# Soaring test sailplane

**Who and why**
- A university group studying a Mars glider needs an Earth testbed: an unmanned sailplane whose autopilot practises static and dynamic soaring.
- It will be modified, knocked about and repaired. Five a year.

**Flight**
- Flying mass, payload included: 5 kg at most, the balloon's limit.
- Glide ratio 18 or better; minimum speed 13 m/s or less; full manoeuvres up to 35 m/s.
- Starts from a field under its own power, with 8 minutes of climbing per charge, in climbs of up to 2 minutes.
- Also starts from a balloon: hangs by a loop of 2 mm cord and lets go on command at up to 100 N.
- Comes down steeply into small grass fields, touching down at up to 1.5 m/s sink.

**Payload and equipment**
- 0.2 kg, with a camera looking straight down. Balance stays within 5 mm, with or without payload.
- Uses our 14.8 V lithium packs and our autopilot (56 × 40 × 15 mm, 5 V).
- Uses our 2.4 GHz command and 915 MHz telemetry links.
- The pilot can stop the motor and keep control.

**Handling**
- Span 3.8 m at most. Taken apart, nothing is longer than 2 m.
- Two people rig it in 10 minutes with one key.
- Battery and electronics come out without opening glued joints.
- Stands in full sun: surfaces up to 40 K above workshop temperature.

**Cost and making**
- Aim: US$6,000 an airframe, including labour and tooling spread over ten.
- The maker is a general prototype shop with machining, sheet metal, welding, woodwork, plastics forming, several kinds of printing, composites, electronics and painting. It has outside suppliers for castings, mouldings, extrusions and standard parts.

The designer's answer:

## What the flying asks for

At 35 m/s the dynamic pressure is 750 Pa. A 0.56 m² wing at a lift coefficient of 1.2 then pulls 750 × 0.56 × 1.2 = 504 N, or 10 g on 5 kg. That is the wing's load case. The same wing stalls at about 11 m/s.

Touching down at 1.5 m/s, with 10 mm of give in grass and belly, means 5 × 1.5² / (2 × 0.01) = 563 N under the pod on average, and up to twice that at the peak. The balloon line pulls 100 N.

## Choosing the layout

| Question | Chosen | Alternative, and why it loses |
|---|---|---|
| Span | 3.44 m, aspect ratio 21 | 3.8 m: 11% more root bending, and there is no mass to spare |
| Wing split | Two panels, 1.67 m each | Three pieces: a second joint, not needed for the 2 m limit |
| Tailplane | On top of the fin | On the boom: it lands in the grass |
| Propeller | Folding, 13 inch | Fixed: its 167 mm radius can strike the ground from a hub 67 mm up, and it drags in the glide |
| Landing gear | Two plywood and nylon skids, hand launch | Wheels: legs over 100 mm long to clear the open blades |
| Steep descent | Inner flaps to 90° | Spoilers: openings in the upper skin, and they raise the landing speed |
| Outer surfaces | Formed ASA sheet | Laminate: lighter and stiffer, but many hand hours per airframe, against the cost aim |

Formed sheet is the choice that shapes everything else. ASA is soft and grows with heat, so carbon sections carry the main loads and the plastic gives the shape.

## A wing that carries 10 g on one rod

The wing's own 1.8 kg relieves its root. Each panel passes (5 − 1.8) × 98 / 2 = 157 N inboard, acting 0.7 m out: 110 N m. A 12 mm carbon joiner, ground to 11.9 mm, has a section modulus of 165 mm³, so it sees about 670 MPa. A good pultruded rod bears roughly twice that. It slides 160 mm into a brass sleeve in each panel.

Just outboard of the joiner 86 N m remains. The 12 × 1.5 mm carbon caps lie 22 mm apart there and carry 3.9 kN, or 217 MPa. A 3 mm plywood web joins them.

Ten plywood ribs, a root rib and foam stringers hold the 1 mm skins. At the root the widest flat strip of skin is 39 mm. Over the aileron servo's well the stringer has to stop, and the strip is 54 mm wide. Over the flap servo's well a stringer further aft leaves 45 mm.

## Keeping a plastic boom straight

Heated by 40 K, an unstiffened ASA boom outgrows the aluminium elevator rod by about 3.6 mm. At a 21 mm horn that is some 10° of elevator. Four 6 × 0.8 mm carbon strips hold the length, and I estimate a little over 1° remains, to be tested.

Twist goes into a 22 × 21 mm carbon tube wound at 45°. Over 755 mm it turns about 0.4° per newton metre. The shell near the tail has only about a fifth of its torsional stiffness.

## Moving the surfaces

Loads assume a hinge-moment coefficient of 0.3 at 35 m/s. The flap is taken at 90° and 15 m/s, with a coefficient of 0.6; at higher speeds it stays near neutral.

| Axis | Needs | Stall / continuous torque | Drive |
|---|---|---|---|
| Flap | 0.17 N m | 0.67 / 0.22 N m at full flap | 13 mm arm, 15 mm horn |
| Aileron | 0.18 N m | 0.45 / 0.15 N m | 13 mm arm and horn |
| Elevator | 0.14 N m | 0.72 / 0.24 N m at neutral, 0.44 / 0.15 at full up | 16 mm arm, long rod, crank, 21 mm lever |
| Rudder | 0.14 N m | 0.69 / 0.23 N m | 16 mm arm, long rod, 20 mm horn |

The ailerons can take full deflection at top speed only briefly. Flap arm and horn are raked 48° aft, so leverage rises toward full flap.

A stalled tail servo pushes with 0.55 / 0.016 = 34 N at neutral, and with up to 43 N at full travel, where its arm stands oblique. The 4 mm elevator rod, 1.27 m between its eyes, would buckle at 5 N on its own. With guides no more than 325 mm apart it bears about 74 N.

Flaps, ailerons and elevator hinge on aramid tape. The rudder turns on a 2 mm rod, which pushes out for service.

## Leaving the balloon

The cord's loop drops through a cup into a slot, and a 3 mm steel pin passes through it. One aluminium block guides the pin and carries its tip, so alignment doesn't depend on glued parts.

With friction of 0.2 at both cord and bore, 100 N of line load needs 40 N to start the pin, and up to 47 N once its tip leaves the far bore. The servo's 7 mm arm gives at least 0.55 / 0.007 = 78 N over the 9 mm travel.

## Power, cooling and balance

The propeller holds the 3548 outrunner to 7,000 rpm and 0.43 N m: 315 W at the shaft, 26 A from the pack. The motor is rated 0.40 N m continuous and 0.6 N m peak, so full throttle suits short climbs only. A fresh pack gives 32 A and about 0.53 N m. Using 80% of 6 Ah gives 11 minutes. About 70 W of heat leaves with air that enters at the chin, passes motor, battery and controller, and exits under the wing.

Blades pull outward with about 500 N each, on M3 screws in a 7075 yoke.

The nose carries 13 steel plates of 45 g, 389 mm ahead of the balance point. Each plate shifts balance by 3.5 mm. A 0.2 kg payload at the camera shifts it 8 mm, so two plates come out.

## Materials and processes at five a year

| Pieces | Material, process | What it asks of the shape |
|---|---|---|
| Fuselage halves, wing and tailplane skins | ASA, thermoformed, 1.2 / 1.0 / 0.8 mm | Draft, open edges, seams lapped by glass tape |
| Canopy | PETG, thermoformed, 0.8 mm | Rim in one plane |
| Fairings, tips, root blocks, rudder, saddle, servo frames | PA12, nylon powder printing | Powder outlets, clearance in bores |
| Ribs, formers, floor, trays | Plywood, laser cut | Flat parts with slots and tabs |
| Flaps, ailerons, elevator | Cedar, routed | Straight wedges |
| Horns, crank, motor bulkhead | Phenolic laminate, laser cut | Flat |
| Yoke, adapter, release block and cup | Aluminium 7075, milled or turned | Simple setups |
| Ballast | Mild steel, laser cut | Identical plates |
| Spars, boom tube and strips, joiner | Carbon, bought | Constant sections |

The tailplane section is symmetric, so one forming tool makes both skins.

## Wires and hoses

The pack feeds a fused monitor, which feeds the motor controller, a 6 V servo regulator and 5 V avionics. The arming switch and the pilot's radio stop the motor, while the servo rail stays live. Each wing's leads end in a six-pin plug that mates as the panel slides on. Two silicone hoses join the pitot to its sensor.

## Building and servicing

Each wing is built up in its lower skin and closed with the upper. Formers, trays, boom tube and pushrods go into the left fuselage half, and the right half closes it. Motor, ballast, release, avionics and battery then go in through the canopy opening and come out the same way. Magnets hold the canopy.

In the field each panel takes one M4 screw from below. The tailplane takes two M4 screws with the same 2.5 mm key.

A landing bends the 6 mm plywood keel, 31 mm deep over 170 mm, to 25 MPa, or 50 MPa at the peak.

## Check against the brief

| Target | Verdict |
|---|---|
| 5 kg flying | To be tested: 4.88 kg estimated, 4.99 kg with payload and two plates out; no real margin, so the tail must get lighter |
| Span, longest piece | Met: 3.44 m; 1.78 m |
| Glide ratio 18 | To be tested; about 23 at a parasite drag coefficient of 0.025 |
| Minimum speed 13 m/s | To be tested; about 11 m/s calculated |
| 35 m/s | To be tested: flutter, root glue joints, brief aileron loads |
| Powered start, 8 minutes of climb | To be tested: hand launch at 5 kg; 11 minutes of charge, motor 8% over continuous torque, a third over on a fresh pack; its heating in a 2-minute climb must be worked out |
| Release at 100 N | To be tested: 1.7 times the needed pull; glued mount needs a proof load |
| Steep descent, 1.5 m/s touchdown | To be tested, with a thicker keel: 50 MPa is near plywood's strength |
| 0.2 kg payload, camera looking down | Camera met; missed for the rest, which has no mount of its own. Before release it needs one, at the camera's station or further forward, with the flying mass still within 5 kg |
| Balance within 5 mm | To be tested on the finished aircraft: about 1 mm left by calculation, with the payload at the camera and two plates out |
| Supply, autopilot, links | Met for 14.8 V, autopilot and links; the group must confirm its pack's size, drawn as 42 × 136 × 44 mm |
| Motor stop with control | Met: separate servo rail |
| Rigging in 10 minutes, one key | One key met; time to be tested |
| Access | Met for battery and electronics |
| Sun, 40 K | Missed over the aileron and flap servo wells by calculation: the carbon caps hold back about 0.38% of growth, and the 54 mm strip buckles near 0.22%, the 45 mm strip near 0.32%. Each needs a stiffener; the rest is to be tested |
| US$6,000 | Not costed: parts, hours and tooling must be priced; formed skins, the shared tailplane tool and bought carbon serve it |

Three points stay open. The nose carries 0.58 kg of ballast, which a lighter tail would cut. The crank stays inside the bonded fin, with only an inspection slot; repair needs a hatch. The pitot lies in the slipstream, so airspeed counts only with the blades folded; it should move out to the wing.

design.py (build123d, millimetres) builds the pieces and their assembly, and ends with product, the parts list, where each made piece names the folder of its shop programs. Its other words: bodies: what moves as one, the first standing still; joins: how the copies of a body hold; joints: a tree, each at 0 in the pose drawn; stops: copies that meet at the end of a range; loops: pins that close a linkage; cables: drawn only; order: each copy with the way it comes from, and how far; show: about six seconds of the product at work; yearly: how many are made in a year; spec: the ratings, loads, sizes and flows of such a product; drives: what moves each axis; tools: tool points with their payload; balances: it walks, flies, swims or balances. Part 1 of 4:

FILE: design.py
"""Autonomous soaring test sailplane: T-tail, four-servo wing, folding propeller and balloon line release."""

import math
from bisect import bisect
from functools import cache

from build123d import *


# Aircraft frame: x to the right wing tip, y forward from the wing's root leading edge, z up from the pod's datum.
DATUM = 71  # above the floor, on which the skid lies
PLY = 3
SLOT_PLAY = 0.2  # of tabs in laser-cut slots
BUTT = 0.18  # bond line where two formed pieces meet edge to edge
SPIGOT_PLAY = 0.12  # of the tips' spigots, beyond the bond line
SEAM = 1  # a half shell's section is centred this far past the seam, which gives its tool draft
SEAM_TAPE = (15, 0.25)  # glass tape laps every seam from inside
SEAM_TAPE_PITCH = 15  # of the sections at which a tape follows the fuselage

POD = [  # y, half width, bottom, top
    (-1290, 11.5, -7, 25), (-1100, 15, -8, 26), (-800, 19, -11, 29), (-600, 23, -15, 32), (-500, 27, -19, 35),
    (-400, 33, -25, 39), (-300, 42, -36, 45), (-210, 52, -48, 51), (-100, 59, -61, 56), (0, 60, -66, 58),
    (100, 56, -65, 56), (200, 48, -58, 47), (300, 37, -45, 34), (350, 29.5, -35, 26), (398, 20.5, -24.5, 16.5)]
POD_WALL, POD_BOND = 1.2, 0.15
NOSE_Y, THRUST_Z = 388, -4
FIN = [  # z, leading edge, thickest point, half thickness there, half thickness at the post
    (9, -1098, -1205, 10, 8), (30, -1120, -1207, 10, 8), (55, -1131, -1210, 9.8, 7.9), (240, -1184, -1231, 8, 6.8)]
FIN_TOP, POST_Y = 226, -1280
CANOPY_NOSE, CANOPY_TAIL = [(0, 368), (14, 357), (28, 322)], [(52, 75), (41, 18), (25, -12), (0, -25)]  # x, y of its two rounded ends
CANOPY_RIM, CANOPY_SLOPE = 36.5, 3.4  # the rim's plane, which falls toward the nose
CANOPY_WALL, CANOPY_GAP = 0.8, 0.4
SILL, SILL_RADII = [(358, 42), (335, 24), (24, 40), (-30, 66)], (8, 100)  # y, z: front ramp, sill, and the rise to the back
ROD_NOTCH_Y, ROD_NOTCH = -1212, 4
BOOM_STRIP, STRIP_Y, STRIP_ANGLES = (6, 0.8), (-1110, -40), (48, 132)  # carbon strips in each shell, so far round from the keel
TORQUE_TUBE, TORQUE_TUBE_Y, TORQUE_TUBE_Z = (22, 21), (-1200, -445), 11
KEEL_TAPE_Y, BACK_TAPE_Y, NECK_TAPE_Y, FIN_TAPE_Z = (-1272, 338), (-1112, -128), (-104, -38), (32, 212)
AIR_INLET, AIR_OUTLET, AIR_SLOT = [(368, -34), (351, -35.5)], [(-136, -27), (-174, -27)], 12  # y, z: the chin is cut away under the motor, the flanks under the wing
CLEVIS_NOTCH = (-1256, 205, 6)  # y, z, radius: the fin is open beside the elevator's clevis, which is unhooked to take the tailplane off
CAMERA_AT, CAMERA_HOLE = (-15, 116), 14
AERIAL_Y, AERIAL_HOLE, AERIAL_LEAN = -350, 6.5, 3.3  # the hole is an SMA bulkhead socket's
PITOT_Y, PITOT_Z, PITOT_OUT, PITOT_HOLE = 175, 10, 85, 8.2

# Wing frame: x along the panel from its root, y forward, z up from the chord plane.
ROOT_X, ROOT_Z, INCIDENCE, DIHEDRAL = 66, -4, 1.5, 2
PLANFORM = [  # x, leading edge, trailing edge
    (0, 0, -208), (330, -4, -203), (630, -9, -199), (930, -21, -193), (1130, -35, -187), (1330, -55, -179),
    (1450, -71, -173), (1530, -85, -168), (1605, -102, -162)]
PANEL = 1450  # the skins end here and the tip begins
SPAR_Y, CREST_UP, CREST_LOW, REAR_UP = (-66, -102), (18, 7.5), (10, 4), (11, 3.6)  # at the root and at the panel's end
REAR_LOW, TRAILING = 1.5, 1  # depth of the lower skin at the hinge; thickness of trailing edges
HINGE_Y, HINGE_GAP = -151, 0.4  # the gap on each side of the hinge line
SKIN, SKIN_BOND = 1, 0.18
WINGLET = [  # x, z, cant, leading edge, trailing edge, thickness
    (1616, 1.5, 15, -106, -162, 5.6), (1625, 6, 40, -111, -163, 5.2), (1632, 15, 62, -118, -165, 4.8),
    (1640, 32, 66, -132, -170, 4.2), (1648, 50, 66, -148, -176, 3.6), (1654, 64, 66, -163, -181, 3)]
TIP_SPIGOT = 20
FLAP, AILERON = (1, 795), (798, 1448)
FLAP_RANGE, AILERON_RANGE = (-6, 90), (-27, 20)  # trailing edge down is positive
FLAP_BEVEL, AILERON_BEVEL, ELEVATOR_BEVEL, BEVEL_LAND = 6, 27, 27, 1
TAPE_WIDTH, TAPE = 16, 0.15

# Inside the wing
CAP_WIDTH, CAP = 12, 1.5
RIBS = [180, 338, 418, 550, 680, 808, 888, 1030, 1170, 1310]
STRINGER_Y, STRINGER_T, BAY_STRINGER_Y = (-114, -130), 6, -129  # at the root and at the panel's end; behind the flap's servo
NOSE_SETBACK = 11  # ribs end so far behind the leading edge, clear of the seam's tape
BLOCK_LENGTH, BLOCK_WIDTH, BLOCK_FLANGE = 165, 17, 10
JOINER_D, JOINER_PLAY, SLEEVE_D, SLEEVE_WALL, SLEEVE_LENGTH = 12, 0.1, 13, 0.5, 160  # the sleeves are brass tube 13 x 12
JOINER_AT, TIE_AT, PEG_AT, PLUG_AT = (-68, 7), (-44, -1.5), (-135, 5.5), (-105, 5)  # y, z at the root
PEG_D, PEG_LENGTH, TIE, TIE_HOLE, SCREW_WELL = 4, 40, (10, 3), 4.3, 8.4
PEG_OUT, TIE_IN, WING_SCREW_X, ROOT_GAP = 19, 22, 14, 0.3  # along the joiner, from the root
PLUG = (16, 8, 12)  # six-pin MPX plug and socket
FLAP_LINK, AILERON_LINK = 400, 870  # x of the servo arms and horns
SERVO = (30, 10, 35.5)  # thin wing servo: length, thickness, height along its shaft
SERVO_NOSE, SERVO_LUG, SERVO_LUGS, LUG_REACH = 6.5, 1.6, (-2, 19), 4
SERVO_Y, SERVO_Z, ARM, ARM_T, ARM_LIFT = -102, 2.9, 13, 2, 4
FLAP_RAKE, FLAP_HORN = 48, 15  # arm and horn lean aft; the servo turns 114 degrees, and its leverage grows from 1.1 to 1.5 at full flap
FRAME_T, FRAME_X, FRAME_Y, FRAME_TAB = 4, (-60.4, 16.4), (-90, -130.5), (-116, -126)
COVER_T, COVER_X, COVER_BACK, COVER_SCREWS, COVER_FLOOR = 0.8, (-58.5, 14.5), -131, [(-54, -121), (9.5, -103)], 2
HORN_TAB, HORN_FOOT, EYE = (-9, -24), (-8.3, -26), 3  # behind the hinge line; the radius of the eye
PIN_D, PIN_HOLE, CLEVIS, CLEVIS_SEAT, LINK_ROD, TUBE_SEAT = 2, 2.1, (18, 5, 0.6), 12, 25, 22  # the clevis: its length and width, and the thickness of its leaves
PRINTED_EYE = 2.3  # a printed hole in which a pin runs
SMALL_INSERT = (3, 4)  # heat-set insert M2

# Tailplane frame: the aircraft's, lifted to the tailplane's chord plane.
TAIL_Z, TAIL_HALF, TAIL_TIP = 235, 328, 10
TAILPLANE = [(0, -1194, -1219, 5.3), (170, -1200, -1223, 5), (328, -1214, -1232, 4.5)]  # x, leading edge, thickest point, half thickness
TAIL_REAR, TAIL_SKIN, TAIL_BOND = 2.8, 0.8, 0.18
ELEVATOR_Y, ELEVATOR_CHORD, ELEVATOR_RANGE = -1285, 31, (-23, 23)
TAIL_SCREWS, TAIL_BOSS, TAIL_BOSS_Z = (-1208, -1248), 9, (-7.5, 5.6)
TAIL_SPAR, TAIL_SPAR_Y, TAIL_RIB, TAIL_BLOCK, TAIL_SPIGOT = (6, 4, 634), -1236, 160, 28, 5
RUDDER_Y, RUDDER_RANGE = -1288.5, (-27, 27)
RUDDER = [(-6, 7.5, 66), (208, 6.5, 42)]  # z, nose radius, chord behind the hinge
RUDDER_WALL, RUDDER_LUGS, LUG_T = 0.9, (1, 197), 4
RUDDER_RAKE = 7  # its lower edge rises aft, so that the tail skid meets the ground first
RUDDER_HORN, RUDDER_ROD = 20, (7, 11)  # the horn's reach; x and z of the pushrod

# Inside the fin
ELEVATOR_PIN, ELEVATOR_KNEE = (21, -16), (-14, -9.5)  # from the hinge: the horn's pin, and the corner of its lower edge
CRANK_AT, CRANK_ARM, CRANK_PIN, CRANK_PIN_LENGTH, BUSH_D, BUSH_LENGTH = (-1246, 34), 18, 3, 12, 5, 6.6
POST_T, POST_TOP, SADDLE_BACK, SADDLE_DEPTH, SADDLE_LENGTH = 3, 203, -1255, 12, 54
CHEEK, INSERT_LENGTH = (3.5, 6.3), 8
CREASE_TOP, CREASE_ROOM = 24, 0.4  # the formed shells are thicker where fin and boom meet
FIN_SPAR, FIN_SPAR_ENDS, FOOT_Y, FOOT_TOP = (10, 8), [(-1168, 24), (-1228, 227)], (-1184, -1160), 48  # y, z of the spar's ends
ROD_D, ROD_BORE, ALLOY_ROD_BORE, GUIDE_HOLE, RUDDER_TUBE_END = 4, 2.1, 2.2, 7.5, -1212
GUIDE_NOTCHES = [((-1, 17), (-1, 30), 6.8), ((5.1, 11), (20, 11), 4.8)]  # x, z of both ends and the width, for the elevator's rod and the rudder's
WIRE_START, WIRE_KINK, WIRE_ANGLE, WIRE_RADIUS = -1192, -1222, 30, 10

# Inside the pod. Motor, weight and battery come out through the front bay; controller, regulator and camera lie under the deck.
NOSE_FORMER, MID_FORMER, FRONT_FORMER, REAR_FORMER = 305, 139, -34, -125
WEIGHT, WEIGHT_COUNT, WEIGHT_Y, WEIGHT_SCREWS, WEIGHT_HOLE = (40, 48, 3), 13, 304, [(7, -16), (-7, -16)], 3.5  # a stack of plates; its screws stand aft, where the belly is deep
SPACERS = [-450, -690, -930]
KEEL_T, KEEL_TAB = 6, (-51, -39)  # z of its tabs
FLOOR_Z, TRAY_Z = -30, -2  # upper faces
BATTERY, BATTERY_Y, STRAP = (42, 136, 44), 210, (16, 1.5)  # four cells, 6 Ah
RIBBON, RIBBON_Y, RIBBON_RISE = (12, 0.4), 246, 19
BAY, FLOOR_HALF, FLOOR_TAB, FLOOR_END = 47, (30, 38), 15, 10  # the front bay's width; half widths of the floor under the battery, under the deck, at its ends, and in the rear former
DECK_HALF, DECK_Y, HATCH_HALF = 36.5, (46, 141), (27.5, 30.5)  # the hatch under the deck is wider at the board's nuts
DECK_SCREWS = [(x, y) for y in (54, 82) for x in (32.5, -32.5)]
BOARD, BOARD_Y, BOARD_HOLES, BOARD_LIFT = (48, 62, 1.6), 115, (38, 54), 5
HEADERS = {"supply": (0, 24), "signals": (0, -27), "right wing": (19.5, 12), "left wing": (-19.5, 12), "elevator": (-19.5, -3.5), "rudder": (19.5, -3.5), "release": (-19.5, -15)}
TAIL_SERVO, TAIL_LUG, TAIL_LUG_REACH, TAIL_ARM = (30, 13, 26), (9, 2), 3.7, 16  # the lugs' depth below the case's top, and their thickness
ELEVATOR_SERVO_Y, RUDDER_SERVO_Y, BALL_LIFT = 26, 14, 5
LEAD_AT, LEAD_NOTCH = 5, (6, 4)  # a servo's lead leaves its side so far from the shaft
SWITCHES, TRAY_HOLES, POWER_WAY, SIGNAL_WAY_Y = [(42, 42), (-42, 42)], [(44, 14), (-40, 14)], (42.5, 117), 42.5
AUTOPILOT, AUTOPILOT_AT, PAD = (56, 40, 15), (0, 68), 4
PORTS = {"throttle": (10, -14), "camera": (-10, -14), "receiver": (21, 0), "radio": (-21, 0), "monitor": (21, 14), "signals": (8, 14), "airspeed": (-5, 14), "satnav": (-16, 14)}
RECEIVER_AT, RADIO_AT, SATNAV_AT, AIRSPEED_AT, MONITOR_AT = (44.5, 78), (-44, 78), (-36, 156), (-33, 213), (36, 161)  # on the tray
CONTROLLER_AT, REGULATOR_AT = (23, 100), (-15, 74)  # on the floor
CAMERA, CAMERA_FLANGE, CAMERA_SCREWS = (20, 11, 26), (38, 1.6), (15.5, -15.5)  # its body's side and depth, and the depth of its lens
XT60, XT60_PLUG = (15.6, 16, 8), 12  # the socket, which lies on the battery's pad under the strap; the length of the plug's body
MAGNETS, MAGNET, MAGNET_SINK, SEAT_DEPTH = [(308, 24), (4, 44)], (8, 3), 1.5, 7  # y and z of the seats; the canopy's magnets reach into them
GRIP_D, GRIP_HOLE, GRIP_TOP = 6, 6.3, 72  # the canopy is lifted by a grip over its rear magnet
SKID, SKID_T = (15, 190), 6
TAIL_SKID = [(-1279, -12), (-1268, -14), (-1250, -12.5), (-1222, -8.5)]  # y, z of its sole

# Line release: only its cup reaches the outside
RELEASE_Y, RELEASE_Z, CUP_D, CUP_BORE, CUP_Z = -114, 40, 14, 10, (46.5, 57)
RELEASE_BLOCK, RELEASE_BLOCK_Y, LOOP_SLOT, LOOP_CHAMFER = (15, 10), (-7, 19), (8.5, 4), 1  # flat bar; its ends, from the slot in which the line's loop lies
RELEASE_PIN, RELEASE_BORE, RELEASE_TRAVEL, RELEASE_LINK = (3, 32), 3.05, 9, 38
RELEASE_ARM, RELEASE_LEAN, RELEASE_SERVO_Z = 7, 60, 34.5  # shut, the arm leans so far aft
SLIDER, SLIDER_NECK, SLIDER_BED = (12, 8), 3.5, 36
RELEASE_UNDERSIDE, RELEASE_HALF, RELEASE_SCREW = 24, 9.5, (17, 31)  # of the frame; x and z of its screw
MOUNT_HALF, MOUNT_FRONT, MOUNT_Z, MOUNT_KEY = 12, -104.5, (24, 51), ((-8, 8), (26, 33))  # x and z of the key that goes through the rear former

# Propeller frame: z forward along the motor shaft from the fuselage's nose ring.
SPINNER_D, SPINNER_BASE, SPINNER_TIP, SPINNER_WALL = 44, 1, 37, 1.6
YOKE, YOKE_Z, BLADE_PIN, BLADE_ROOT, BLADE_FOLD = (66, 15, 8), 14, 29, 8, 79
BLADE = [(10, 7.6, 7, 40), (22, 13, 5, 36), (45, 23, 3.6, 27), (70, 26, 2.8, 20), (100, 22, 2.2, 16), (125, 14, 1.6, 13), (138, 5, 1, 12)]  # station, chord, thickness, pitch angle
MOTOR_D, MOTOR_LENGTH, MOTOR_FACE, MOTOR_SHAFT, MOTOR_CIRCLE = 35, 48, -5, 5, 25  # a 3548 outrunner's four M3 holes
ADAPTER_D, ADAPTER_BASE, ADAPTER_THREAD, ADAPTER_END, SET_SCREW_Z, SHAFT_END = 16, -1, 8, 30, 6, 13
SHAFT_FLAT, FLAT_LENGTH, BACKPLATE_D, BACKPLATE_T = 2, 4.6, 40.6, 2  # the flat is a notch under the set screw; the backplate centres the spinner
DRIVE_PIN_X, DRIVE_PIN, MOTOR_VENT_RADIUS, MOTOR_VENT = 6, 6, 12, 6

ROOT = Pos(ROOT_X, 0, ROOT_Z) * Rot(INCIDENCE, 0, 0)  # x along the joiner
WING = ROOT * Rot(0, -DIHEDRAL, 0)
ALONG_JOINER = Rot(0, DIHEDRAL, 0)  # the root frame, seen from the wing
NOSE = Location(Plane((0, NOSE_Y, THRUST_Z), x_dir=(1, 0, 0), z_dir=(0, 1, 0)))
CANOPY = Pos(0, 0, CANOPY_RIM) * Rot(-CANOPY_SLOPE, 0, 0)
POD_ROOM, WING_ROOM, TAIL_ROOM = POD_WALL + POD_BOND, SKIN + SKIN_BOND, TAIL_SKIN + TAIL_BOND
SKIN_REAR = HINGE_Y + HINGE_GAP
SPAR_END = PANEL - TIP_SPIGOT - 0.5
FRAME_Z, TIE_TOP = SERVO_Z + SERVO_LUG / 2, TIE_AT[1] + TIE[1] / 2
LOW = (Align.CENTER, Align.CENTER, Align.MIN)
HIGH = (Align.CENTER, Align.CENTER, Align.MAX)


# ---------------------------------------------------------------- curves and bodies

def smooth(rows, at):
    """The other columns of rows where the first is at, on curves that never overshoot."""
    k = min(max(bisect([r[0] for r in rows], at) - 1, 0), len(rows) - 2)
    rates = [[(v - u) / (b[0] - a[0]) for u, v in zip(a[1:], b[1:])] for a, b in zip(rows, rows[1:])]
    slopes = [rates[0], *([2 * p * q / (p + q) if p * q > 0 else 0 for p, q in zip(a, b)] for a, b in zip(rates, rates[1:])), rates[-1]]
    h = rows[k + 1][0] - rows[k][0]
    t = (at - rows[k][0]) / h
    return [(1 + 2 * t) * (1 - t) ** 2 * a + t * (1 - t) ** 2 * h * p + t * t * (3 - 2 * t) * b + t * t * (t - 1) * h * q
            for a, b, p, q in zip(rows[k][1:], rows[k + 1][1:], slopes[k], slopes[k + 1])]


def steps(a, b, count):
    return [a + (b - a) * k / count for k in range(count + 1)]


def polar(length, degrees):
    return length * math.cos(math.radians(degrees)), length * math.sin(math.radians(degrees))


def curve(points):
    return Edge.make_spline([Vector(p) for p in points], parameters=list(range(len(points))))


def loop(*runs):
    """A closed wire: a spline through each run of points (a single point is a corner), and straight lines between the runs."""
    edges = []
    for run, following in zip(runs, runs[1:] + runs[:1]):
        if len(run) > 1:
            edges.append(curve(run))
        if (Vector(run[-1]) - Vector(following[0])).length > 1e-6:
            edges.append(Edge.make_line(run[-1], following[0]))
    return Wire(edges)


def brick(xs, ys, zs):
    """A block between three pairs of coordinates."""
    spans = [sorted(pair) for pair in (xs, ys, zs)]
    return Solid.make_box(*(b - a for a, b in spans), Plane(tuple(a for a, _ in spans)))


def round_x(d, xs, y, z):
    """A round bar along x."""
    return Solid.make_cylinder(d / 2, abs(xs[1] - xs[0]), Plane((min(xs), y, z), z_dir=(1, 0, 0)))


def round_z(d, x, y, zs):
    """A round bar along z."""
    return Solid.make_cylinder(d / 2, abs(zs[1] - zs[0]), Plane((x, y, min(zs))))


def lead_in(d, mouth, outward, depth=0.5):
    """The cone that chamfers the mouth of a bore."""
    return Solid.make_cone(d / 2 - 0.2, d / 2 + depth + 0.2, depth + 0.4, Plane(Vector(mouth) - Vector(outward) * (depth + 0.2), z_dir=outward))


def slot_lead_in(size, mouth, outward, across, depth=0.5):
    """The taper that chamfers the mouth of a rectangular slot."""
    plane = Plane(mouth, x_dir=across, z_dir=outward)
    return Solid.make_loft([plane.offset(at) * Wire.make_rect(*(side + 2 * (depth + at) for side in size)) for at in (-depth - 0.2, 0.2)], True)


def slot_between(a, b, width):
    with BuildSketch() as slot_face:
        SlotCenterPoint((Vector(a) + Vector(b)) / 2, b, width)
    return slot_face.sketch.face()


def flank(lead, crest, rear, height, rear_height, inset=0.0, cusp=False, floor=0.0):
    """(y, height) along one side of an aerofoil from its nose to rear, inset from the surface: an elliptic nose, then a convex or cusped run."""
    def point(t):
        if t <= 1:
            a = t * math.pi / 2
            y, h = crest + (lead - crest) * math.cos(a), height * math.sin(a)
            normal = (height * math.cos(a), (lead - crest) * math.sin(a))
        else:
            v, drop = t - 1, height - rear_height
            fall, rate = ((1 - math.cos(math.pi * v)) / 2, math.pi * math.sin(math.pi * v) / 2) if cusp else (v ** 1.8, 1.8 * v ** 0.8)
            return crest + (rear - crest) * v, height - drop * fall - inset * math.hypot(1, drop * rate / (crest - rear))
        return y - inset * normal[0] / math.hypot(*normal), h - inset * normal[1] / math.hypot(*normal)

    first = next(t for t in steps(0, 1, 400) if point(t + 1e-4)[1] > floor)
    points = [point(t) for t in steps(first, 1, 9) + steps(1, 2, 6)[1:]]
    return [(points[0][0], floor), *points[1:]]


def pod_arc(y, inset):
    """Points round the right half of the fuselage at y, from the keel to the back."""
    half, bottom, top = smooth(POD, y)
    return [((half + SEAM - inset) * math.sin(a) - SEAM, y, (top + bottom) / 2 - ((top - bottom) / 2 - inset) * math.cos(a)) for a in steps(0, math.pi, 14)]


def pod_half_width(y, z, inset):
    half, bottom, top = smooth(POD, y)
    return (half + SEAM - inset) * math.sqrt(1 - ((2 * z - top - bottom) / (top - bottom - 2 * inset)) ** 2) - SEAM


def pod_height(x, y, inset=0.0, way=1):
    half, bottom, top = smooth(POD, y)
    return (top + bottom) / 2 + way * ((top - bottom) / 2 - inset) * math.sqrt(1 - ((abs(x) + SEAM) / (half + SEAM - inset)) ** 2)


@cache
def pod_body(inset=0.0, rear=POD[0][0], front=POD[-1][0]):
    """The right half of pod and boom between two stations; it reaches past the seam."""
    return Solid.make_loft([loop(pod_arc(y, inset)) for y in steps(rear, front, round((front - rear) / 20))])


def pod_ring(y, inset):
    """The whole section at y: both halves, trimmed at the seam."""
    half, bottom, top = smooth(POD, y)
    first = math.asin(SEAM / (half + SEAM - inset))
    right = [((half + SEAM - inset) * math.sin(a) - SEAM, (top + bottom) / 2 - ((top - bottom) / 2 - inset) * math.cos(a)) for a in steps(first, math.pi - first, 14)]
    return [(x, y, z) for x, z in right], [(-x, y, z) for x, z in right[::-1]]


def pod_room(rear, front):
    """What lies inside both shells and their bond line, between two stations."""
    return Solid.make_loft([loop(*pod_ring(y, POD_ROOM)) for y in steps(rear, front, 3)])


def fin_flank(z, inset, floor=0.0):
    lead, crest, height, rear = smooth(FIN, z)
    return [(h - SEAM, y, z) for y, h in flank(lead, crest, POST_Y - 5 - inset, height + SEAM, rear + SEAM, inset, floor=floor)]


@cache
def fin_body(inset=0.0):
    """The right half of the fin; it reaches past the seam, the top and the post."""
    heights = [FIN[0][0] - inset + (FIN[-1][0] - FIN[0][0]) * t ** 1.4 for t in steps(0, 1, 12)]
    return Solid.make_loft([loop(run, [(-SEAM, run[-1][1], run[-1][2])]) for run in (fin_flank(z, inset) for z in heights)])


def fin_whole(bottom, top, inset, stretches=1):
    """Both halves of a part of the fin, as one body."""
    runs = [fin_flank(z, inset, SEAM) for z in steps(bottom, top, stretches)]
    return Solid.make_loft([loop(run[::-1], [(-x, y, z) for x, y, z in run]) for run in runs], True)


def along_panel(pair, x):
    return pair[0] + (pair[1] - pair[0]) * x / PANEL


def wing_flank(x, way, inset=0.0, floor=0.0):
    """Points along the upper (way 1) or lower (-1) surface at x, from the leading edge to the hinge gap."""
    height, rear = (along_panel(CREST_UP, x), along_panel(REAR_UP, x)) if way > 0 else (along_panel(CREST_LOW, x), REAR_LOW)
    return [(x, y, way * h) for y, h in flank(smooth(PLANFORM, x)[0], along_panel(SPAR_Y, x), SKIN_REAR, height, rear, inset, way < 0, floor)]


def wing_outline(x, inset):
    """Runs round the fixed part of the section; the shorter nose of the two sides counts."""
    upper, lower = wing_flank(x, 1, inset), wing_flank(x, -1, inset)
    upper[0] = lower[0] = min(upper[0], lower[0], key=lambda p: p[1])
    return upper[::-1], lower


def skin_height(x, y, way):
    """z of the bond line inside the upper or lower skin."""
    return smooth([point[1:] for point in wing_flank(x, way, WING_ROOM)[::-1]], y)[0]


def wing_room(inner, outer, inset=WING_ROOM):
    return Solid.make_loft([loop(*wing_outline(x, inset)) for x in (inner, outer)], True)


def tail_flank(x, inset=0.0, floor=0.0):
    lead, crest, height = smooth([(-r[0], *r[1:]) for r in TAILPLANE[:0:-1]] + TAILPLANE, x)
    return [(x, y, h) for y, h in flank(lead, crest, ELEVATOR_Y + HINGE_GAP, height, TAIL_REAR, inset, floor=floor)]


def tail_section(x, inset):
    upper = tail_flank(x, inset, floor=0.4)
    return loop(upper[::-1], [(px, y, -z) for px, y, z in upper])


def tail_room(inner, outer, inset=TAIL_ROOM):
    return Solid.make_loft([tail_section(x, inset) for x in (inner, outer)], True)


def root_point(place):
    """y and z in the aircraft of a place on the wing's root."""
    point = (ROOT * Pos(0, *place)).position
    return point.Y, point.Z


def other_hand(shape):
    return shape.mirror(Plane.YZ)


# ---------------------------------------------------------------- fuselage shells and canopy

WALL_HOLES = [(root_point(JOINER_AT), SLEEVE_D + 0.3), (root_point(PEG_AT), 9.5)]
ELEVATOR_EYE = (ELEVATOR_Y + ELEVATOR_PIN[0], TAIL_Z - TAIL_REAR + ELEVATOR_PIN[1])
WALL_SLOTS = [(root_point(PLUG_AT), PLUG[0] + 3, PLUG[1] + 3, 2.5), (root_point(TIE_AT), TIE[0] + 3, TIE[1] + 2, 2)]


def canopy_opening():
    """The opening under the canopy, seen from the side."""
    with BuildSketch() as opening:
        with BuildLine():
            Polyline(*SILL, (SILL[-1][0], 90), (SILL[0][0], 90), close=True)
        make_face()
        for corner, radius in zip(SILL[1:3], SILL_RADII):
            fillet(opening.vertices().sort_by_distance(corner)[0], radius)
    return opening.sketch.face()


def side_openings():
    """Air inlet, air outlet and the notch at the elevator's clevis, seen from the side."""
    y, z, radius = CLEVIS_NOTCH
    return [slot_between(*AIR_INLET, AIR_SLOT), slot_between(*AIR_OUTLET, AIR_SLOT), window((y, POST_Y - radius - 1), (z, FIN_TOP + radius + 1), radius)]


@cache
def bare_shell():
    """The right half of pod, boom and fin, with the openings that both halves have."""
    keep = brick((BUTT / 2, 100), (POST_Y, NOSE_Y), (-100, FIN_TOP))
    with BuildPart() as shell:
        add(pod_body() & keep)
        add(fin_body() & keep)
        add(pod_body(POD_WALL), mode=Mode.SUBTRACT)
        add(fin_body(POD_WALL), mode=Mode.SUBTRACT)
        with BuildSketch(Plane.YZ.offset(-5)):
            add([canopy_opening(), *side_openings()])
            for centre, d in WALL_HOLES:
                with Locations(centre):
                    Circle(d / 2)
            for centre, *size in WALL_SLOTS:
                with Locations(centre):
                    RectangleRounded(*size)
        extrude(amount=80, mode=Mode.SUBTRACT)
        add([round_z(CUP_D + 0.25, 0, RELEASE_Y, (30, 70)), round_z(AERIAL_HOLE, 0, AERIAL_Y, (30, 70))], mode=Mode.SUBTRACT)
    return shell.part


def make_right_shell():
    with BuildPart() as shell:
        add(bare_shell())
        with BuildSketch(Plane.YZ):
            with Locations((ROD_NOTCH_Y - 50, RUDDER_ROD[1])):
                SlotOverall(100, ROD_NOTCH)
        extrude(amount=30, mode=Mode.SUBTRACT)
    return shell.part


def make_left_shell():
    with BuildPart() as shell:
        add(other_hand(bare_shell()))
        add([round_x(PITOT_HOLE, (-80, -20), PITOT_Y, PITOT_Z), round_z(CAMERA_HOLE, *CAMERA_AT, (-80, -40))], mode=Mode.SUBTRACT)
    return shell.part


def strip_section(y, angle, width=BOOM_STRIP[0], outside=0.0, inside=BOOM_STRIP[1]):
    """Corners (x, z) of a strip whose two edges lie on the right shell's bond line."""
    half, bottom, top = smooth(POD, y)
    across, up, a = half + SEAM - POD_ROOM, (top - bottom) / 2 - POD_ROOM, math.radians(angle)
    spread = BOOM_STRIP[0] / 2 / math.hypot(across * math.cos(a), up * math.sin(a))
    low, high = (Vector(across * math.sin(t) - SEAM, (top + bottom) / 2 - up * math.cos(t)) for t in (a - spread, a + spread))
    run = (high - low).normalized()
    return [(low + high) / 2 + run * along * width / 2 + Vector(-run.Y, run.X) * depth for along, depth in ((-1, -outside), (1, -outside), (1, inside), (-1, inside))]


def boom_strip(angle):
    """Straight strip, sprung into the shell; it keeps the boom from bending and creeping, and from growing in the sun."""
    with BuildPart() as strip:
        add(Solid.make_loft([Wire.make_polygon([(p.X, y, p.Y) for p in strip_section(y, angle)]) for y in steps(*STRIP_Y, 24)]))
    return strip.part


def make_right_keel_strip():
    return boom_strip(STRIP_ANGLES[0])


def make_right_back_strip():
    return boom_strip(STRIP_ANGLES[1])


def make_left_keel_strip():
    return other_hand(make_right_keel_strip())


def make_left_back_strip():
    return other_hand(make_right_back_strip())


def make_torque_tube():
    """Its fibres lie at 45 degrees, and carry the tail's twist from the fin's foot to the spacers: with the shells, a third of a degree to a newton metre."""
    return tube(*TORQUE_TUBE, TORQUE_TUBE_Y[1] - TORQUE_TUBE_Y[0])


def seam_arc(y, way, inset, spare=0.0):
    """Points across the keel (way -1) or the back (1), over the width of the tape."""
    radius = smooth(POD, y)[0] - POD_ROOM
    half = radius * math.sin(SEAM_TAPE[0] / 2 / radius) + spare
    return [(x, y, pod_height(x, y, inset, way)) for x in steps(-half, half, 6)]


def tape_room(y, way):
    """The notch that a former needs for the tape."""
    arc = [(x, z) for x, _, z in seam_arc(y, way, POD_ROOM + SEAM_TAPE[1] + 0.1, 0.3)]
    return Face(loop(arc, *[[(x, z + way * 6)] for x, z in (arc[-1], arc[0])]))


def pod_tape(ys, way):
    """Half of it is bonded into the left shell; the other half stands out as a lip on which the right shell is located and bonded."""
    stations = steps(*ys, round((ys[1] - ys[0]) / SEAM_TAPE_PITCH))
    with BuildPart() as tape:
        add(Solid.make_loft([loop(seam_arc(y, way, POD_ROOM), seam_arc(y, way, POD_ROOM + SEAM_TAPE[1])[::-1]) for y in stations]))
    return tape.part


def make_keel_tape():
    return pod_tape(KEEL_TAPE_Y, -1)


def make_back_tape():
    with BuildPart() as tape:
        add(pod_tape(BACK_TAPE_Y, 1))
        add(round_z(AERIAL_HOLE + 1, 0, AERIAL_Y, (30, 70)), mode=Mode.SUBTRACT)
    return tape.part


def make_neck_tape():
    return pod_tape(NECK_TAPE_Y, 1)


def nose_tape(flanks, stations):
    """Folded into a leading edge, as a lip for the second skin; flanks gives both sides from the nose, at a station and a depth under the bond line."""
    def lap(run):
        edge = curve(run)
        return [edge @ (length / edge.length) for length in steps(0, SEAM_TAPE[0] / 2, 4)]

    def section(station):
        outer, inner = ([lap(run) for run in flanks(station, depth)] for depth in (0, SEAM_TAPE[1]))
        return loop(outer[0][::-1], outer[1], inner[1][::-1], inner[0])

    with BuildPart() as tape:
        add(Solid.make_loft([section(station) for station in stations]))
    return tape.part


def make_fin_tape():
    def flanks(z, depth):
        right = fin_flank(z, POD_ROOM + depth, SEAM)
        return right, [(-x, y, z) for x, y, _ in right]
    return nose_tape(flanks, steps(*FIN_TAPE_Z, 15))


def canopy_body(lift, rear=CANOPY_TAIL[-1][1] - 12, front=CANOPY_NOSE[0][1] + 12):
    """The upper half of the pod, swollen by lift."""
    def section(y):
        half, bottom, top = smooth(POD, y)
        return loop([((half + lift) * math.cos(a), y, (top + bottom) / 2 + ((top - bottom) / 2 + lift) * math.sin(a)) for a in steps(0, math.pi, 14)])
    return Solid.make_loft([section(y) for y in steps(rear, front, max(round((front - rear) / 20), 3))])


def canopy_ends():
    """The trim lines of the front and the rear end, clockwise from above."""
    runs = [[(-x, y) for x, y in CANOPY_NOSE[:0:-1]] + CANOPY_NOSE, CANOPY_TAIL + [(-x, y) for x, y in CANOPY_TAIL[-2::-1]]]
    return [Edge.make_spline([Vector(point) for point in run]) for run in runs]


def make_canopy():
    """It laps over the edge of the opening; its rim is z = 0."""
    nose, tail = canopy_ends()
    with BuildPart() as canopy:
        add(canopy_body(CANOPY_GAP + CANOPY_WALL).moved(CANOPY.inverse()))
        with BuildSketch():
            with BuildLine():
                add([nose, tail])
                for side, front, rear in ((1, nose @ 1, tail @ 0), (-1, nose @ 0, tail @ 1)):
                    Polyline(front, (side * 60, front.Y), (side * 60, rear.Y), rear)
            make_face()
        extrude(amount=60, dir=(0, 0, 1), mode=Mode.INTERSECT)
        add(canopy_body(CANOPY_GAP).moved(CANOPY.inverse()), mode=Mode.SUBTRACT)
        add(CANOPY.inverse() * round_z(GRIP_HOLE, 0, MAGNETS[1][0], (MAGNETS[1][1], GRIP_TOP)), mode=Mode.SUBTRACT)
    return canopy.part


@cache
def make_right_root_fairing():
    """Carries the joiner's sleeve, the wing tie, the peg's seat and the socket; drawn in the root frame."""
    def section(x, lead, trail, swell):
        upper = flank(lead, SPAR_Y[0], SKIN_REAR, CREST_UP[0] + swell, REAR_UP[0] + swell)
        lower = flank(lead, SPAR_Y[0], SKIN_REAR, CREST_LOW[0] + swell, REAR_LOW + swell, cusp=True)
        return loop([(x, y, h) for y, h in upper[::-1]], [(x, y, -h) for y, h in lower], [(x, trail, -REAR_LOW - swell / 2)], [(x, trail, TRAILING - REAR_LOW + swell / 2)])

    trail = PLANFORM[0][2]
    with BuildPart() as fairing:
        add(Solid.make_loft([section(-22, 22, trail - 34, 4), section(-8, 5, trail - 7, 1.2), section(2, 0, trail, 0)], True))
        split(bisect_by=Plane(Rot(0, -DIHEDRAL, 0) * Plane.YZ.offset(-0.2).location), keep=Keep.BOTTOM)
        add(pod_body(-0.2, -280, 60).moved(ROOT.inverse()), mode=Mode.SUBTRACT)
        add(round_x(9, (-22, -3), *PEG_AT))
        bores = [(SLEEVE_D + 0.2, JOINER_AT), (PEG_D + 0.2, PEG_AT)]
        add([round_x(d, (-30, 5), *place) for d, place in bores], mode=Mode.SUBTRACT)
        add([lead_in(d, (0, *place), (1, 0, 0), 1) for d, place in bores], mode=Mode.SUBTRACT)
        with BuildSketch(Plane.YZ):
            for place, (width, height, *_) in ((PLUG_AT, PLUG), (TIE_AT, TIE)):
                with Locations(place):
                    Rectangle(width + 0.3, height + 0.3)
        extrude(amount=30, both=True, mode=Mode.SUBTRACT)
    return fairing.part


def make_left_root_fairing():
    return other_hand(make_right_root_fairing())


# ---------------------------------------------------------------- wing skins, tips and control surfaces

SKIN_STATIONS = steps(PLY + BUTT / 2, PANEL, 12)


@cache
def bare_skin(way):
    """One side of the right panel."""
    return Solid.make_loft([loop(wing_flank(x, way, 0, BUTT / 2), wing_flank(x, way, SKIN, BUTT / 2)[::-1]) for x in SKIN_STATIONS])


def well(link):
    """x and y limits of the servo well at a link."""
    return [link + x for x in COVER_X], (COVER_BACK, along_panel(SPAR_Y, link) - CAP_WIDTH / 2 - 1)


def well_outline(link, margin=0.0):
    (x0, x1), (y0, y1) = well(link)
    return Pos((x0 + x1) / 2, (y0 + y1) / 2) * Face(Wire.make_rect(x1 - x0 - 2 * margin - 6, y1 - y0 - 2 * margin - 6).offset_2d(3))


def screw_opening():
    """The wing's screw is driven through the lower skin."""
    centre = (ALONG_JOINER * Pos(WING_SCREW_X, TIE_AT[0], -CREST_LOW[0])).position
    return disc(SCREW_WELL + 0.6, centre.X, centre.Y)


def make_right_upper_skin():
    with BuildPart() as skin:
        add(bare_skin(1))
    return skin.part


@cache
def make_right_lower_skin():
    with BuildPart() as skin:
        add(bare_skin(-1))
        for link in (FLAP_LINK, AILERON_LINK):
            extrude(well_outline(link), amount=15, both=True, mode=Mode.SUBTRACT)
        extrude(screw_opening(), amount=15, both=True, mode=Mode.SUBTRACT)
    return skin.part


def make_left_upper_skin():
    return other_hand(make_right_upper_skin())


def make_left_lower_skin():
    return other_hand(make_right_lower_skin())


@cache
def make_right_wing_tape():
    def flanks(x, depth):
        upper, lower = wing_outline(x, WING_ROOM + depth)
        return upper[::-1], lower
    return nose_tape(flanks, steps(PLY + BLOCK_FLANGE + 1, SPAR_END, 12))


def make_left_wing_tape():
    return other_hand(make_right_wing_tape())


def tip_section(x, z, cant, lead, trail, thickness):
    """A whole aerofoil in the proportions of the panel's end, leaning by cant."""
    lead0, trail0 = smooth(PLANFORM, PANEL)
    chord, depth = (lead - trail) / (lead0 - trail0), thickness / (CREST_UP[1] + CREST_LOW[1])
    out, up = polar(1, cant + 90)
    upper, lower = ([(lead + (y - lead0) * chord, h * depth) for _, y, h in wing_flank(PANEL, way)] for way in (1, -1))
    edge = -REAR_LOW * depth
    return loop(*[[(x + h * out, y, z + h * up) for y, h in run] for run in (upper[::-1], lower, [(trail, edge)], [(trail, edge + TRAILING)])])


@cache
def make_right_wing_tip():
    """Hollow tip with the winglet; its spigot is bonded between the skins."""
    stations = steps(PANEL + BUTT, PLANFORM[-1][0], 5)
    flat = [(x, 0, 0, *smooth(PLANFORM, x), along_panel(CREST_UP, x) + along_panel(CREST_LOW, x) - (x - PANEL) / 45) for x in stations]

    def hollow(x, wall):
        lead, trail = smooth(PLANFORM, x)
        depth = (along_panel(CREST_UP, x) + along_panel(CREST_LOW, x) - max(x - PANEL, 0) / 45) / (CREST_UP[1] + CREST_LOW[1])
        return Plane((x, lead - 0.36 * (lead - trail), depth * (CREST_UP[1] - CREST_LOW[1]) / 2 - 0.2), x_dir=(0, 1, 0), z_dir=(1, 0, 0)) * Wire([Edge.make_ellipse(0.31 * (lead - trail) - wall, depth * (CREST_UP[1] + CREST_LOW[1]) / 2 - wall)])

    with BuildPart() as tip:
        add(Solid.make_loft([tip_section(*row) for row in flat + WINGLET], True))
        add(wing_room(PANEL - TIP_SPIGOT, PANEL + 1, WING_ROOM + SPIGOT_PLAY) & brick((0, 2 * PANEL), (SKIN_REAR + 1, smooth(PLANFORM, PANEL)[0] - 4), (-20, 20)))
        add(Solid.make_loft([hollow(PANEL - TIP_SPIGOT - 1, 3.2), hollow(PANEL + 2, 3.1), hollow(PANEL + 12, 1.4), hollow(stations[-2], 1.4)], True), mode=Mode.SUBTRACT)
    return tip.part


def make_left_wing_tip():
    return other_hand(make_right_wing_tip())


def wedge(chord, height, bevel):
    """(y, z) round a control surface, from its hinge line: flat below, its front bevelled for the upward travel."""
    back = HINGE_GAP + (height - BEVEL_LAND) * math.tan(math.radians(bevel))
    return [(-HINGE_GAP, 0), (-HINGE_GAP, BEVEL_LAND), (-back, height), (-chord, TRAILING), (-chord, 0)]


def wing_wedges(stations, bevel):
    return [(x, wedge(HINGE_Y - smooth(PLANFORM, x)[1], along_panel(REAR_UP, x) + REAR_LOW - 0.4 - bevel / 60, bevel)) for x in stations]


FLAP_WEDGES = wing_wedges(FLAP, FLAP_BEVEL)
AILERON_WEDGES = wing_wedges((AILERON[0], 1130, AILERON[1]), AILERON_BEVEL)
ELEVATOR_WEDGES = [(x, wedge(ELEVATOR_CHORD, 2 * TAIL_REAR - 0.3, ELEVATOR_BEVEL)) for x in (-TAIL_HALF, TAIL_HALF)]
HORN_SLOT_Y, HORN_SLOT_LENGTH, HORN_SLOT_WIDTH = sum(HORN_TAB) / 2, HORN_TAB[0] - HORN_TAB[1] + 2.4, ARM_T + 0.2


def control_surface(wedges, link):
    """Shaped from light wood, with the slot for its horn; x runs along the hinge line."""
    with BuildPart() as surface:
        add(Solid.make_loft([Wire.make_polygon([(x, y, z) for y, z in outline]) for x, outline in wedges], True))
        with BuildSketch():
            with Locations((link, HORN_SLOT_Y)):
                SlotOverall(HORN_SLOT_LENGTH, HORN_SLOT_WIDTH, rotation=90)
        extrude(amount=20, both=True, mode=Mode.SUBTRACT)
    return surface.part


def make_right_flap():
    return control_surface(FLAP_WEDGES, FLAP_LINK)


def make_left_flap():
    return other_hand(make_right_flap())


def make_right_aileron():
    return control_surface(AILERON_WEDGES, AILERON_LINK)


def make_left_aileron():
    return other_hand(make_right_aileron())


def make_elevator():
    return control_surface(ELEVATOR_WEDGES, 0)


# ---------------------------------------------------------------- tailplane and rudder

TAIL_END = TAIL_HALF - TAIL_TIP
TAIL_STATIONS = steps(-TAIL_END, TAIL_END, 24)


def make_tailplane_skin():
    """The section is symmetric, so one skin serves above and below."""
    with BuildPart() as skin:
        add(Solid.make_loft([loop(tail_flank(x, 0, BUTT / 2), tail_flank(x, TAIL_SKIN, BUTT / 2)[::-1]) for x in TAIL_STATIONS]))
        add([round_z(TAIL_BOSS + 0.3, 0, y, (-1, 10)) for y in TAIL_SCREWS], mode=Mode.SUBTRACT)
    return skin.part


def make_tailplane_tape():
    def flanks(x, depth):
        upper = tail_flank(x, TAIL_ROOM + depth, floor=0.4)
        return upper, [(x, y, -z) for _, y, z in upper]
    half = TAIL_END - TAIL_SPIGOT - 1
    return nose_tape(flanks, steps(-half, half, 24))


def make_tailplane_tip():
    def section(x, setback, thinning):
        run = [(x, y - setback * (y - ELEVATOR_Y - HINGE_GAP) / 70, z * thinning) for _, y, z in tail_flank(TAIL_END)]
        return loop(run[::-1], [(px, y, -z) for px, y, z in run])

    with BuildPart() as tip:
        add(Solid.make_loft([section(TAIL_END + BUTT, 0, 1), section(TAIL_HALF - 5, 2, 0.95), section(TAIL_HALF - 1.5, 6, 0.75), section(TAIL_HALF, 12, 0.4)], True))
        add(tail_room(TAIL_END - TAIL_SPIGOT, TAIL_END + 1, TAIL_ROOM + SPIGOT_PLAY) & brick((0, TAIL_HALF), (ELEVATOR_Y + 2, TAILPLANE[-1][1] - 2), (-10, 10)))  # spigot
        add(brick((0, TAIL_SPAR[2] / 2 + 0.2), (TAIL_SPAR_Y - TAIL_SPAR[0] / 2 - 0.1, TAIL_SPAR_Y + TAIL_SPAR[0] / 2 + 0.1), (-5, 5)), mode=Mode.SUBTRACT)
    return tip.part


def rudder_section(z, inset=0.0):
    radius, chord = smooth(RUDDER, z)
    radius -= inset
    chord -= inset * 1.5 * chord / (radius + inset)
    lean = math.degrees(math.asin((radius - TRAILING / 2) / chord))
    x, y = polar(radius, -lean)
    nose = Edge.make_three_point_arc((x, y, z), (0, radius, z), (-x, y, z))
    return Wire([nose, *Wire.make_polygon([(-x, y, z), (-TRAILING / 2, -chord, z), (TRAILING / 2, -chord, z), (x, y, z)], close=False).edges()])


RUDDER_TAB = (-4, -18, 1)  # the horn's slot: y, y, and the x of its floor


def make_rudder():
    """Hollow, with a round nose about its hinge line, which is the z axis; the hinge rod goes right through, so that it can be pushed out."""
    (bottom, *_), (top, *_) = RUDDER
    with BuildPart() as rudder:
        add(Solid.make_loft([rudder_section(bottom), rudder_section(top)], True))
        add(Solid.make_loft([rudder_section(z, RUDDER_WALL) for z in (RUDDER_ROD[1] + 4, RUDDER_LUGS[1] - 9)], True), mode=Mode.SUBTRACT)
        with BuildSketch(Plane.YZ):
            Polygon((-4, bottom), (-RUDDER[0][2] - 4, bottom + RUDDER_RAKE), (-RUDDER[0][2] - 4, bottom), align=None)
        extrude(amount=10, both=True, mode=Mode.SUBTRACT)
        add(round_z(5, 0, -24, (bottom - 1, RUDDER_ROD[1] + 5)), mode=Mode.SUBTRACT)  # powder outlet and drain
        add(round_z(4, 0, -12, (RUDDER_LUGS[1] - 10, top + 1)), mode=Mode.SUBTRACT)
        for z in RUDDER_LUGS:
            add(brick((-10, 10), (-4.2, 10), (z - LUG_T / 2 - 0.3, z + LUG_T / 2 + 0.3)), mode=Mode.SUBTRACT)
        add([round_z(PIN_HOLE, 0, 0, (bottom - 1, top + 1)), lead_in(PIN_HOLE, (0, 0, RUDDER_ROD[1] + 4), (0, 0, 1), 2), lead_in(PIN_HOLE, (0, 0, top), (0, 0, 1))], mode=Mode.SUBTRACT)
        add(brick((RUDDER_TAB[2], 10), (RUDDER_TAB[0] + 0.1, RUDDER_TAB[1] - 0.1), (RUDDER_ROD[1] - 1.1, RUDDER_ROD[1] + 1.1)), mode=Mode.SUBTRACT)
    return rudder.part


# ---------------------------------------------------------------- spinner and blades

def spinner_profile(inset):
    return [((SPINNER_D / 2 - inset) * math.cos(a) ** 1.15, SPINNER_BASE + (SPINNER_TIP - SPINNER_BASE - inset) * math.sin(a)) for a in steps(0, math.pi / 2 - 0.2, 8)]


SPINNER_SEAT = ADAPTER_END + 3


def make_spinner():
    outside, inside = spinner_profile(0), spinner_profile(SPINNER_WALL)[:7]
    with BuildPart() as spinner:
        with BuildSketch(Plane.XZ):
            with BuildLine():
                Spline(*outside)
                Polyline(outside[-1], (3.1, outside[-1][1] - 0.3), (3.1, SPINNER_SEAT), (1.7, SPINNER_SEAT), (1.7, ADAPTER_END), (4.1, ADAPTER_END), (4.1, ADAPTER_END - 1.5), (4.6, ADAPTER_END - 2), (5.8, ADAPTER_END - 2), (5.8, inside[-1][1]), inside[-1])
                Spline(*inside)
                Line(inside[0], outside[0])
            make_face()
        revolve(axis=Axis.Z)
        for side in (1, -1):
            add(brick((side * 8, side * 30), (-YOKE[1] / 2 - 0.3, YOKE[1] / 2 + 0.3), (0, YOKE_Z + YOKE[2] / 2 + 0.4)), mode=Mode.SUBTRACT)
    return spinner.part


def make_blade():
    """Bought folding blade, 13 x 8 inch; it turns about z and runs along x. The heel's two flats are its stops."""
    def section(x, chord, thickness, pitch):
        return Plane((x, 0, 0), x_dir=(0, *polar(1, 90 + pitch)), z_dir=(1, 0, 0)) * Wire([Edge.make_ellipse(chord / 2, thickness / 2)])

    heel, fold = YOKE[2] / 2 + 0.4, Rot(0, 0, BLADE_FOLD)
    flat = [(fold * Pos(-heel, y)).position for y in (0, -4)]
    with BuildPart() as blade:
        with BuildSketch():
            with BuildLine():
                Polyline(flat[0], flat[1], (12, -4), (12, 4), (-heel, 4), (-heel, 0))
                RadiusArc((-heel, 0), flat[0], -heel)
            make_face()
        extrude(amount=BLADE_ROOT / 2, both=True)
        add(Solid.make_loft([section(x, *smooth(BLADE, x)) for x in steps(BLADE[0][0], BLADE[-1][0], 10)]))
        Hole(1.55)
    return blade.part


# ---------------------------------------------------------------- inside the wing
# Ribs and webs are drawn flat, about their middle plane: x is the aircraft's y (along the span for webs), y is up.

def flat(*runs):
    """A face in the XY plane from runs of (x, y, z) points that lie across the span."""
    return Face(loop(*[[(y, z) for _, y, z in run] for run in runs]))


def window(xs, ys, radius=0.0):
    """A rectangle between two pairs of coordinates."""
    width, height = abs(xs[1] - xs[0]), abs(ys[1] - ys[0])
    outline = Wire.make_rect(width - 2 * radius, height - 2 * radius)
    return Pos(sum(xs) / 2, sum(ys) / 2) * Face(outline.offset_2d(radius) if radius else outline)


def disc(d, x, y):
    return Pos(x, y) * Face(Wire.make_circle(d / 2))


def cap_face(x, way):
    """z of the inner face of the upper (way 1) or lower (-1) spar cap."""
    return way * (along_panel(CREST_UP if way > 0 else CREST_LOW, x) - WING_ROOM - 0.1 - CAP)


def web_middle(x):
    return (cap_face(x, 1) + cap_face(x, -1)) / 2


def stringer_middle(x):
    return sum(skin_height(x, along_panel(STRINGER_Y, x), way) for way in (1, -1)) / 2


def make_root_rib():
    with BuildPart() as rib:
        with BuildSketch():
            add(flat(*wing_outline(0, 0)))
            for d, place in ((SLEEVE_D + 0.4, JOINER_AT), (PEG_D + 0.4, PEG_AT)):
                add(disc(d, *place), mode=Mode.SUBTRACT)
            with Locations(PLUG_AT):
                Rectangle(PLUG[0] + 0.4, PLUG[1] + 0.5, mode=Mode.SUBTRACT)
            with Locations(TIE_AT):
                Rectangle(TIE[0] + 1.5, TIE[1] + 1.5, mode=Mode.SUBTRACT)
        extrude(amount=PLY / 2, both=True)
    return rib.part

def wing_rib(number):
    x = RIBS[number - 1]
    spar, lead, stringer_y = along_panel(SPAR_Y, x), smooth(PLANFORM, x)[0], along_panel(STRINGER_Y, x)
    with BuildPart() as rib:
        with BuildSketch():
            add(flat(*wing_outline(x + PLY / 2, WING_ROOM)))
            add([window((SKIN_REAR - 5, SKIN_REAR + PLY + 0.1), (-20, 20)), window((lead - NOSE_SETBACK, lead + 5), (-20, 20))], mode=Mode.SUBTRACT)
            for way in (1, -1):
                add(window((spar - CAP_WIDTH / 2 - 0.2, spar + CAP_WIDTH / 2 + 0.2), (cap_face(x, way) - way * 0.1, way * 20)), mode=Mode.SUBTRACT)
            add(window((spar - PLY / 2 - 0.15, spar + PLY / 2 + 0.15), (-20, web_middle(x) + 0.1)), mode=Mode.SUBTRACT)
            if x < AILERON_LINK:
                add(window((spar - 8, spar - (26 if x > FLAP[1] - 200 else 34)), (-0.6, 4.6), 2.5), mode=Mode.SUBTRACT)  # way for the servo leads
                add(window((spar + 11, (spar + lead) / 2 + 6), (web_middle(x) - 3.5, web_middle(x) + 2.5), 2.9), mode=Mode.SUBTRACT)
            if any(-70 < x - link < 20 for link in (FLAP_LINK, AILERON_LINK)):
                add(window((FRAME_TAB[0] + 0.1, FRAME_TAB[1] - 0.1), (FRAME_Z, 20)), mode=Mode.SUBTRACT)
            else:
                add(window((stringer_y - STRINGER_T / 2 - 0.15, stringer_y + STRINGER_T / 2 + 0.15), (-20, stringer_middle(x) + 0.1)), mode=Mode.SUBTRACT)
        extrude(amount=PLY / 2, both=True)
    return rib.part


def make_rib_a():
    return wing_rib(1)


def make_rib_b():
    return wing_rib(2)


def make_rib_c():
    return wing_rib(3)


def make_rib_d():
    return wing_rib(4)


def make_rib_e():
    return wing_rib(5)


def make_rib_f():
    return wing_rib(6)


def make_rib_g():
    return wing_rib(7)


def make_rib_h():
    return wing_rib(8)


def make_rib_i():
    return wing_rib(9)


def make_rib_j():
    return wing_rib(10)


SWEEP = math.atan2(SPAR_Y[1] - SPAR_Y[0], PANEL)
CAP_LENGTH = SPAR_END - PLY - 0.5


def make_spar_web():
    """Shear web between the caps, halved with the ribs."""
    start, stretch = PLY + BLOCK_LENGTH + 0.2, 1 / math.cos(SWEEP)
    with BuildPart() as web:
        with BuildSketch():
            Polygon(*[(x * stretch, cap_face(x, way) - way * 0.05) for x, way in ((start, -1), (SPAR_END, -1), (SPAR_END, 1), (start, 1))], align=None)
            for x in RIBS:
                add(window((x * stretch - PLY / 2 - 0.15, x * stretch + PLY / 2 + 0.15), (web_middle(x), 20)), mode=Mode.SUBTRACT)
        extrude(amount=PLY / 2, both=True)
    return web.part


STRINGER_SWEEP = math.atan2(STRINGER_Y[1] - STRINGER_Y[0], PANEL)
RIB_ROOM = PLY / 2 + 0.2


def stringer(inner, outer):
    with BuildPart() as web:
        with BuildSketch():
            Polygon(*[(x, skin_height(x, along_panel(STRINGER_Y, x), way)) for x, way in ((inner, -1), (outer, -1), (outer, 1), (inner, 1))], align=None)
            for x in RIBS:
                if inner < x < outer:
                    add(window((x - RIB_ROOM, x + RIB_ROOM), (stringer_middle(x), 20)), mode=Mode.SUBTRACT)
        extrude(amount=STRINGER_T / 2, both=True)
    return web.part


def make_inner_stringer():
    return stringer(PLY + BLOCK_FLANGE + 0.3, RIBS[1] - RIB_ROOM)


def make_middle_stringer():
    return stringer(RIBS[2] + RIB_ROOM, RIBS[5] - RIB_ROOM)


def make_outer_stringer():
    return stringer(RIBS[6] + RIB_ROOM, SPAR_END)


def make_bay_stringer():
    """Stands on the flap servo's frame, and holds the upper skin over the well."""
    inner, outer, floor = RIBS[1] + RIB_ROOM, RIBS[2] - RIB_ROOM, FRAME_Z + FRAME_T + 0.05
    with BuildPart() as web:
        with BuildSketch():
            Polygon((inner, floor), (outer, floor), *[(x, skin_height(x, BAY_STRINGER_Y, 1)) for x in (outer, inner)], align=None)
        extrude(amount=STRINGER_T / 2, both=True)
    return web.part


def make_spar_cap():
    with BuildPart() as cap:
        Box(CAP_LENGTH, CAP_WIDTH, CAP, align=(Align.MIN, Align.CENTER, Align.MIN))
    return cap.part


def hinge_web(inner, outer):
    """Closes the skins ahead of a control surface."""
    with BuildPart() as web:
        with BuildSketch():
            Polygon((inner, WING_ROOM - REAR_LOW), (outer, WING_ROOM - REAR_LOW), *[(x, along_panel(REAR_UP, x) - WING_ROOM) for x in (outer, inner)], align=None)
        extrude(amount=PLY / 2, both=True)
    return web.part


def make_flap_web():
    return hinge_web(PLY + 0.1, RIBS[5] - 0.1)


def make_aileron_web():
    return hinge_web(RIBS[5] + 0.1, SPAR_END)


@cache
def make_right_root_block():
    """Fills the spar round the joiner's sleeve, and holds peg and plug; a screw from below clamps the tie's end to an insert in it."""
    def spar_section(x):
        return Plane.YZ.offset(x) * window((JOINER_AT[0] - BLOCK_WIDTH / 2, JOINER_AT[0] + BLOCK_WIDTH / 2), (cap_face(x, -1) + 0.05, cap_face(x, 1) - 0.05))

    (tie_y, tie_z), tie_slot = TIE_AT, (TIE[0] + 0.4, TIE[1] + 0.3)
    with BuildPart() as block:
        flange = brick((0, PLY + BLOCK_FLANGE), (SKIN_REAR + PLY + 0.1, 0), (-20, 20)) + brick((0, 50), (JOINER_AT[0], tie_y + 8), (-20, TIE_TOP + INSERT_LENGTH))
        add(wing_room(PLY, TIE_IN + 3, WING_ROOM + 0.02) & flange)
        for way in (1, -1):
            add(brick((0, 50), (SPAR_Y[0] - CAP_WIDTH / 2 - 0.5, SPAR_Y[0] + CAP_WIDTH / 2 + 0.2), (cap_face(PLY + BLOCK_FLANGE, way) - way * 0.5, way * 20)), mode=Mode.SUBTRACT)
        loft([spar_section(PLY), spar_section(PLY + BLOCK_LENGTH)], ruled=True)
        add(ALONG_JOINER * round_x(9, (PLY + 2, PEG_LENGTH / 2 + 4), *PEG_AT))
        bores = [(SLEEVE_D + 0.2, SLEEVE_LENGTH + 0.4, JOINER_AT), (5, 2 * BLOCK_LENGTH, JOINER_AT), (PEG_D + 0.1, PEG_LENGTH / 2 + 1, PEG_AT)]
        add([ALONG_JOINER * round_x(d, (0, depth), *place) for d, depth, place in bores], mode=Mode.SUBTRACT)
        add(ALONG_JOINER * Pos(0, *PLUG_AT) * brick((0, 20), (-PLUG[0] / 2 - 0.15, PLUG[0] / 2 + 0.15), (-PLUG[1] / 2 - 0.15, PLUG[1] / 2 + 0.15)), mode=Mode.SUBTRACT)
        add([lead_in(d, (PLY, *place), (-1, 0, 0), 0.6) for d, _, place in bores[2:]], mode=Mode.SUBTRACT)
        tie_way = [brick((0, TIE_IN + 1), (tie_y - tie_slot[0] / 2, tie_y + tie_slot[0] / 2), (TIE_TOP - tie_slot[1], TIE_TOP)), slot_lead_in(tie_slot, (PLY, tie_y, tie_z - 0.15), (-1, 0, 0), (0, 1, 0), 0.6),
                   round_z(SCREW_WELL, WING_SCREW_X, tie_y, (-20, tie_z)), round_z(5, WING_SCREW_X, tie_y, (tie_z, 20))]
        add([ALONG_JOINER * cut for cut in tie_way], mode=Mode.SUBTRACT)
        add([round_x(d, (0, 20), y, z) for d, y, z in ((12, -24, 3), (10, -87, 4))], mode=Mode.SUBTRACT)
    return block.part


def make_left_root_block():
    return other_hand(make_right_root_block())


def tube(d, bore, length):
    with BuildPart() as part:
        with BuildSketch():
            Circle(d / 2)
            Circle(bore / 2, mode=Mode.SUBTRACT)
        extrude(amount=length)
    return part.part


CENTRE_SLEEVE, JOINER_LENGTH = 2 * ROOT_X - 2, 2 * (ROOT_X + SLEEVE_LENGTH)


def make_wing_sleeve():
    return tube(SLEEVE_D, SLEEVE_D - 2 * SLEEVE_WALL, SLEEVE_LENGTH)


def make_centre_sleeve():
    return tube(SLEEVE_D, SLEEVE_D - 2 * SLEEVE_WALL, CENTRE_SLEEVE)
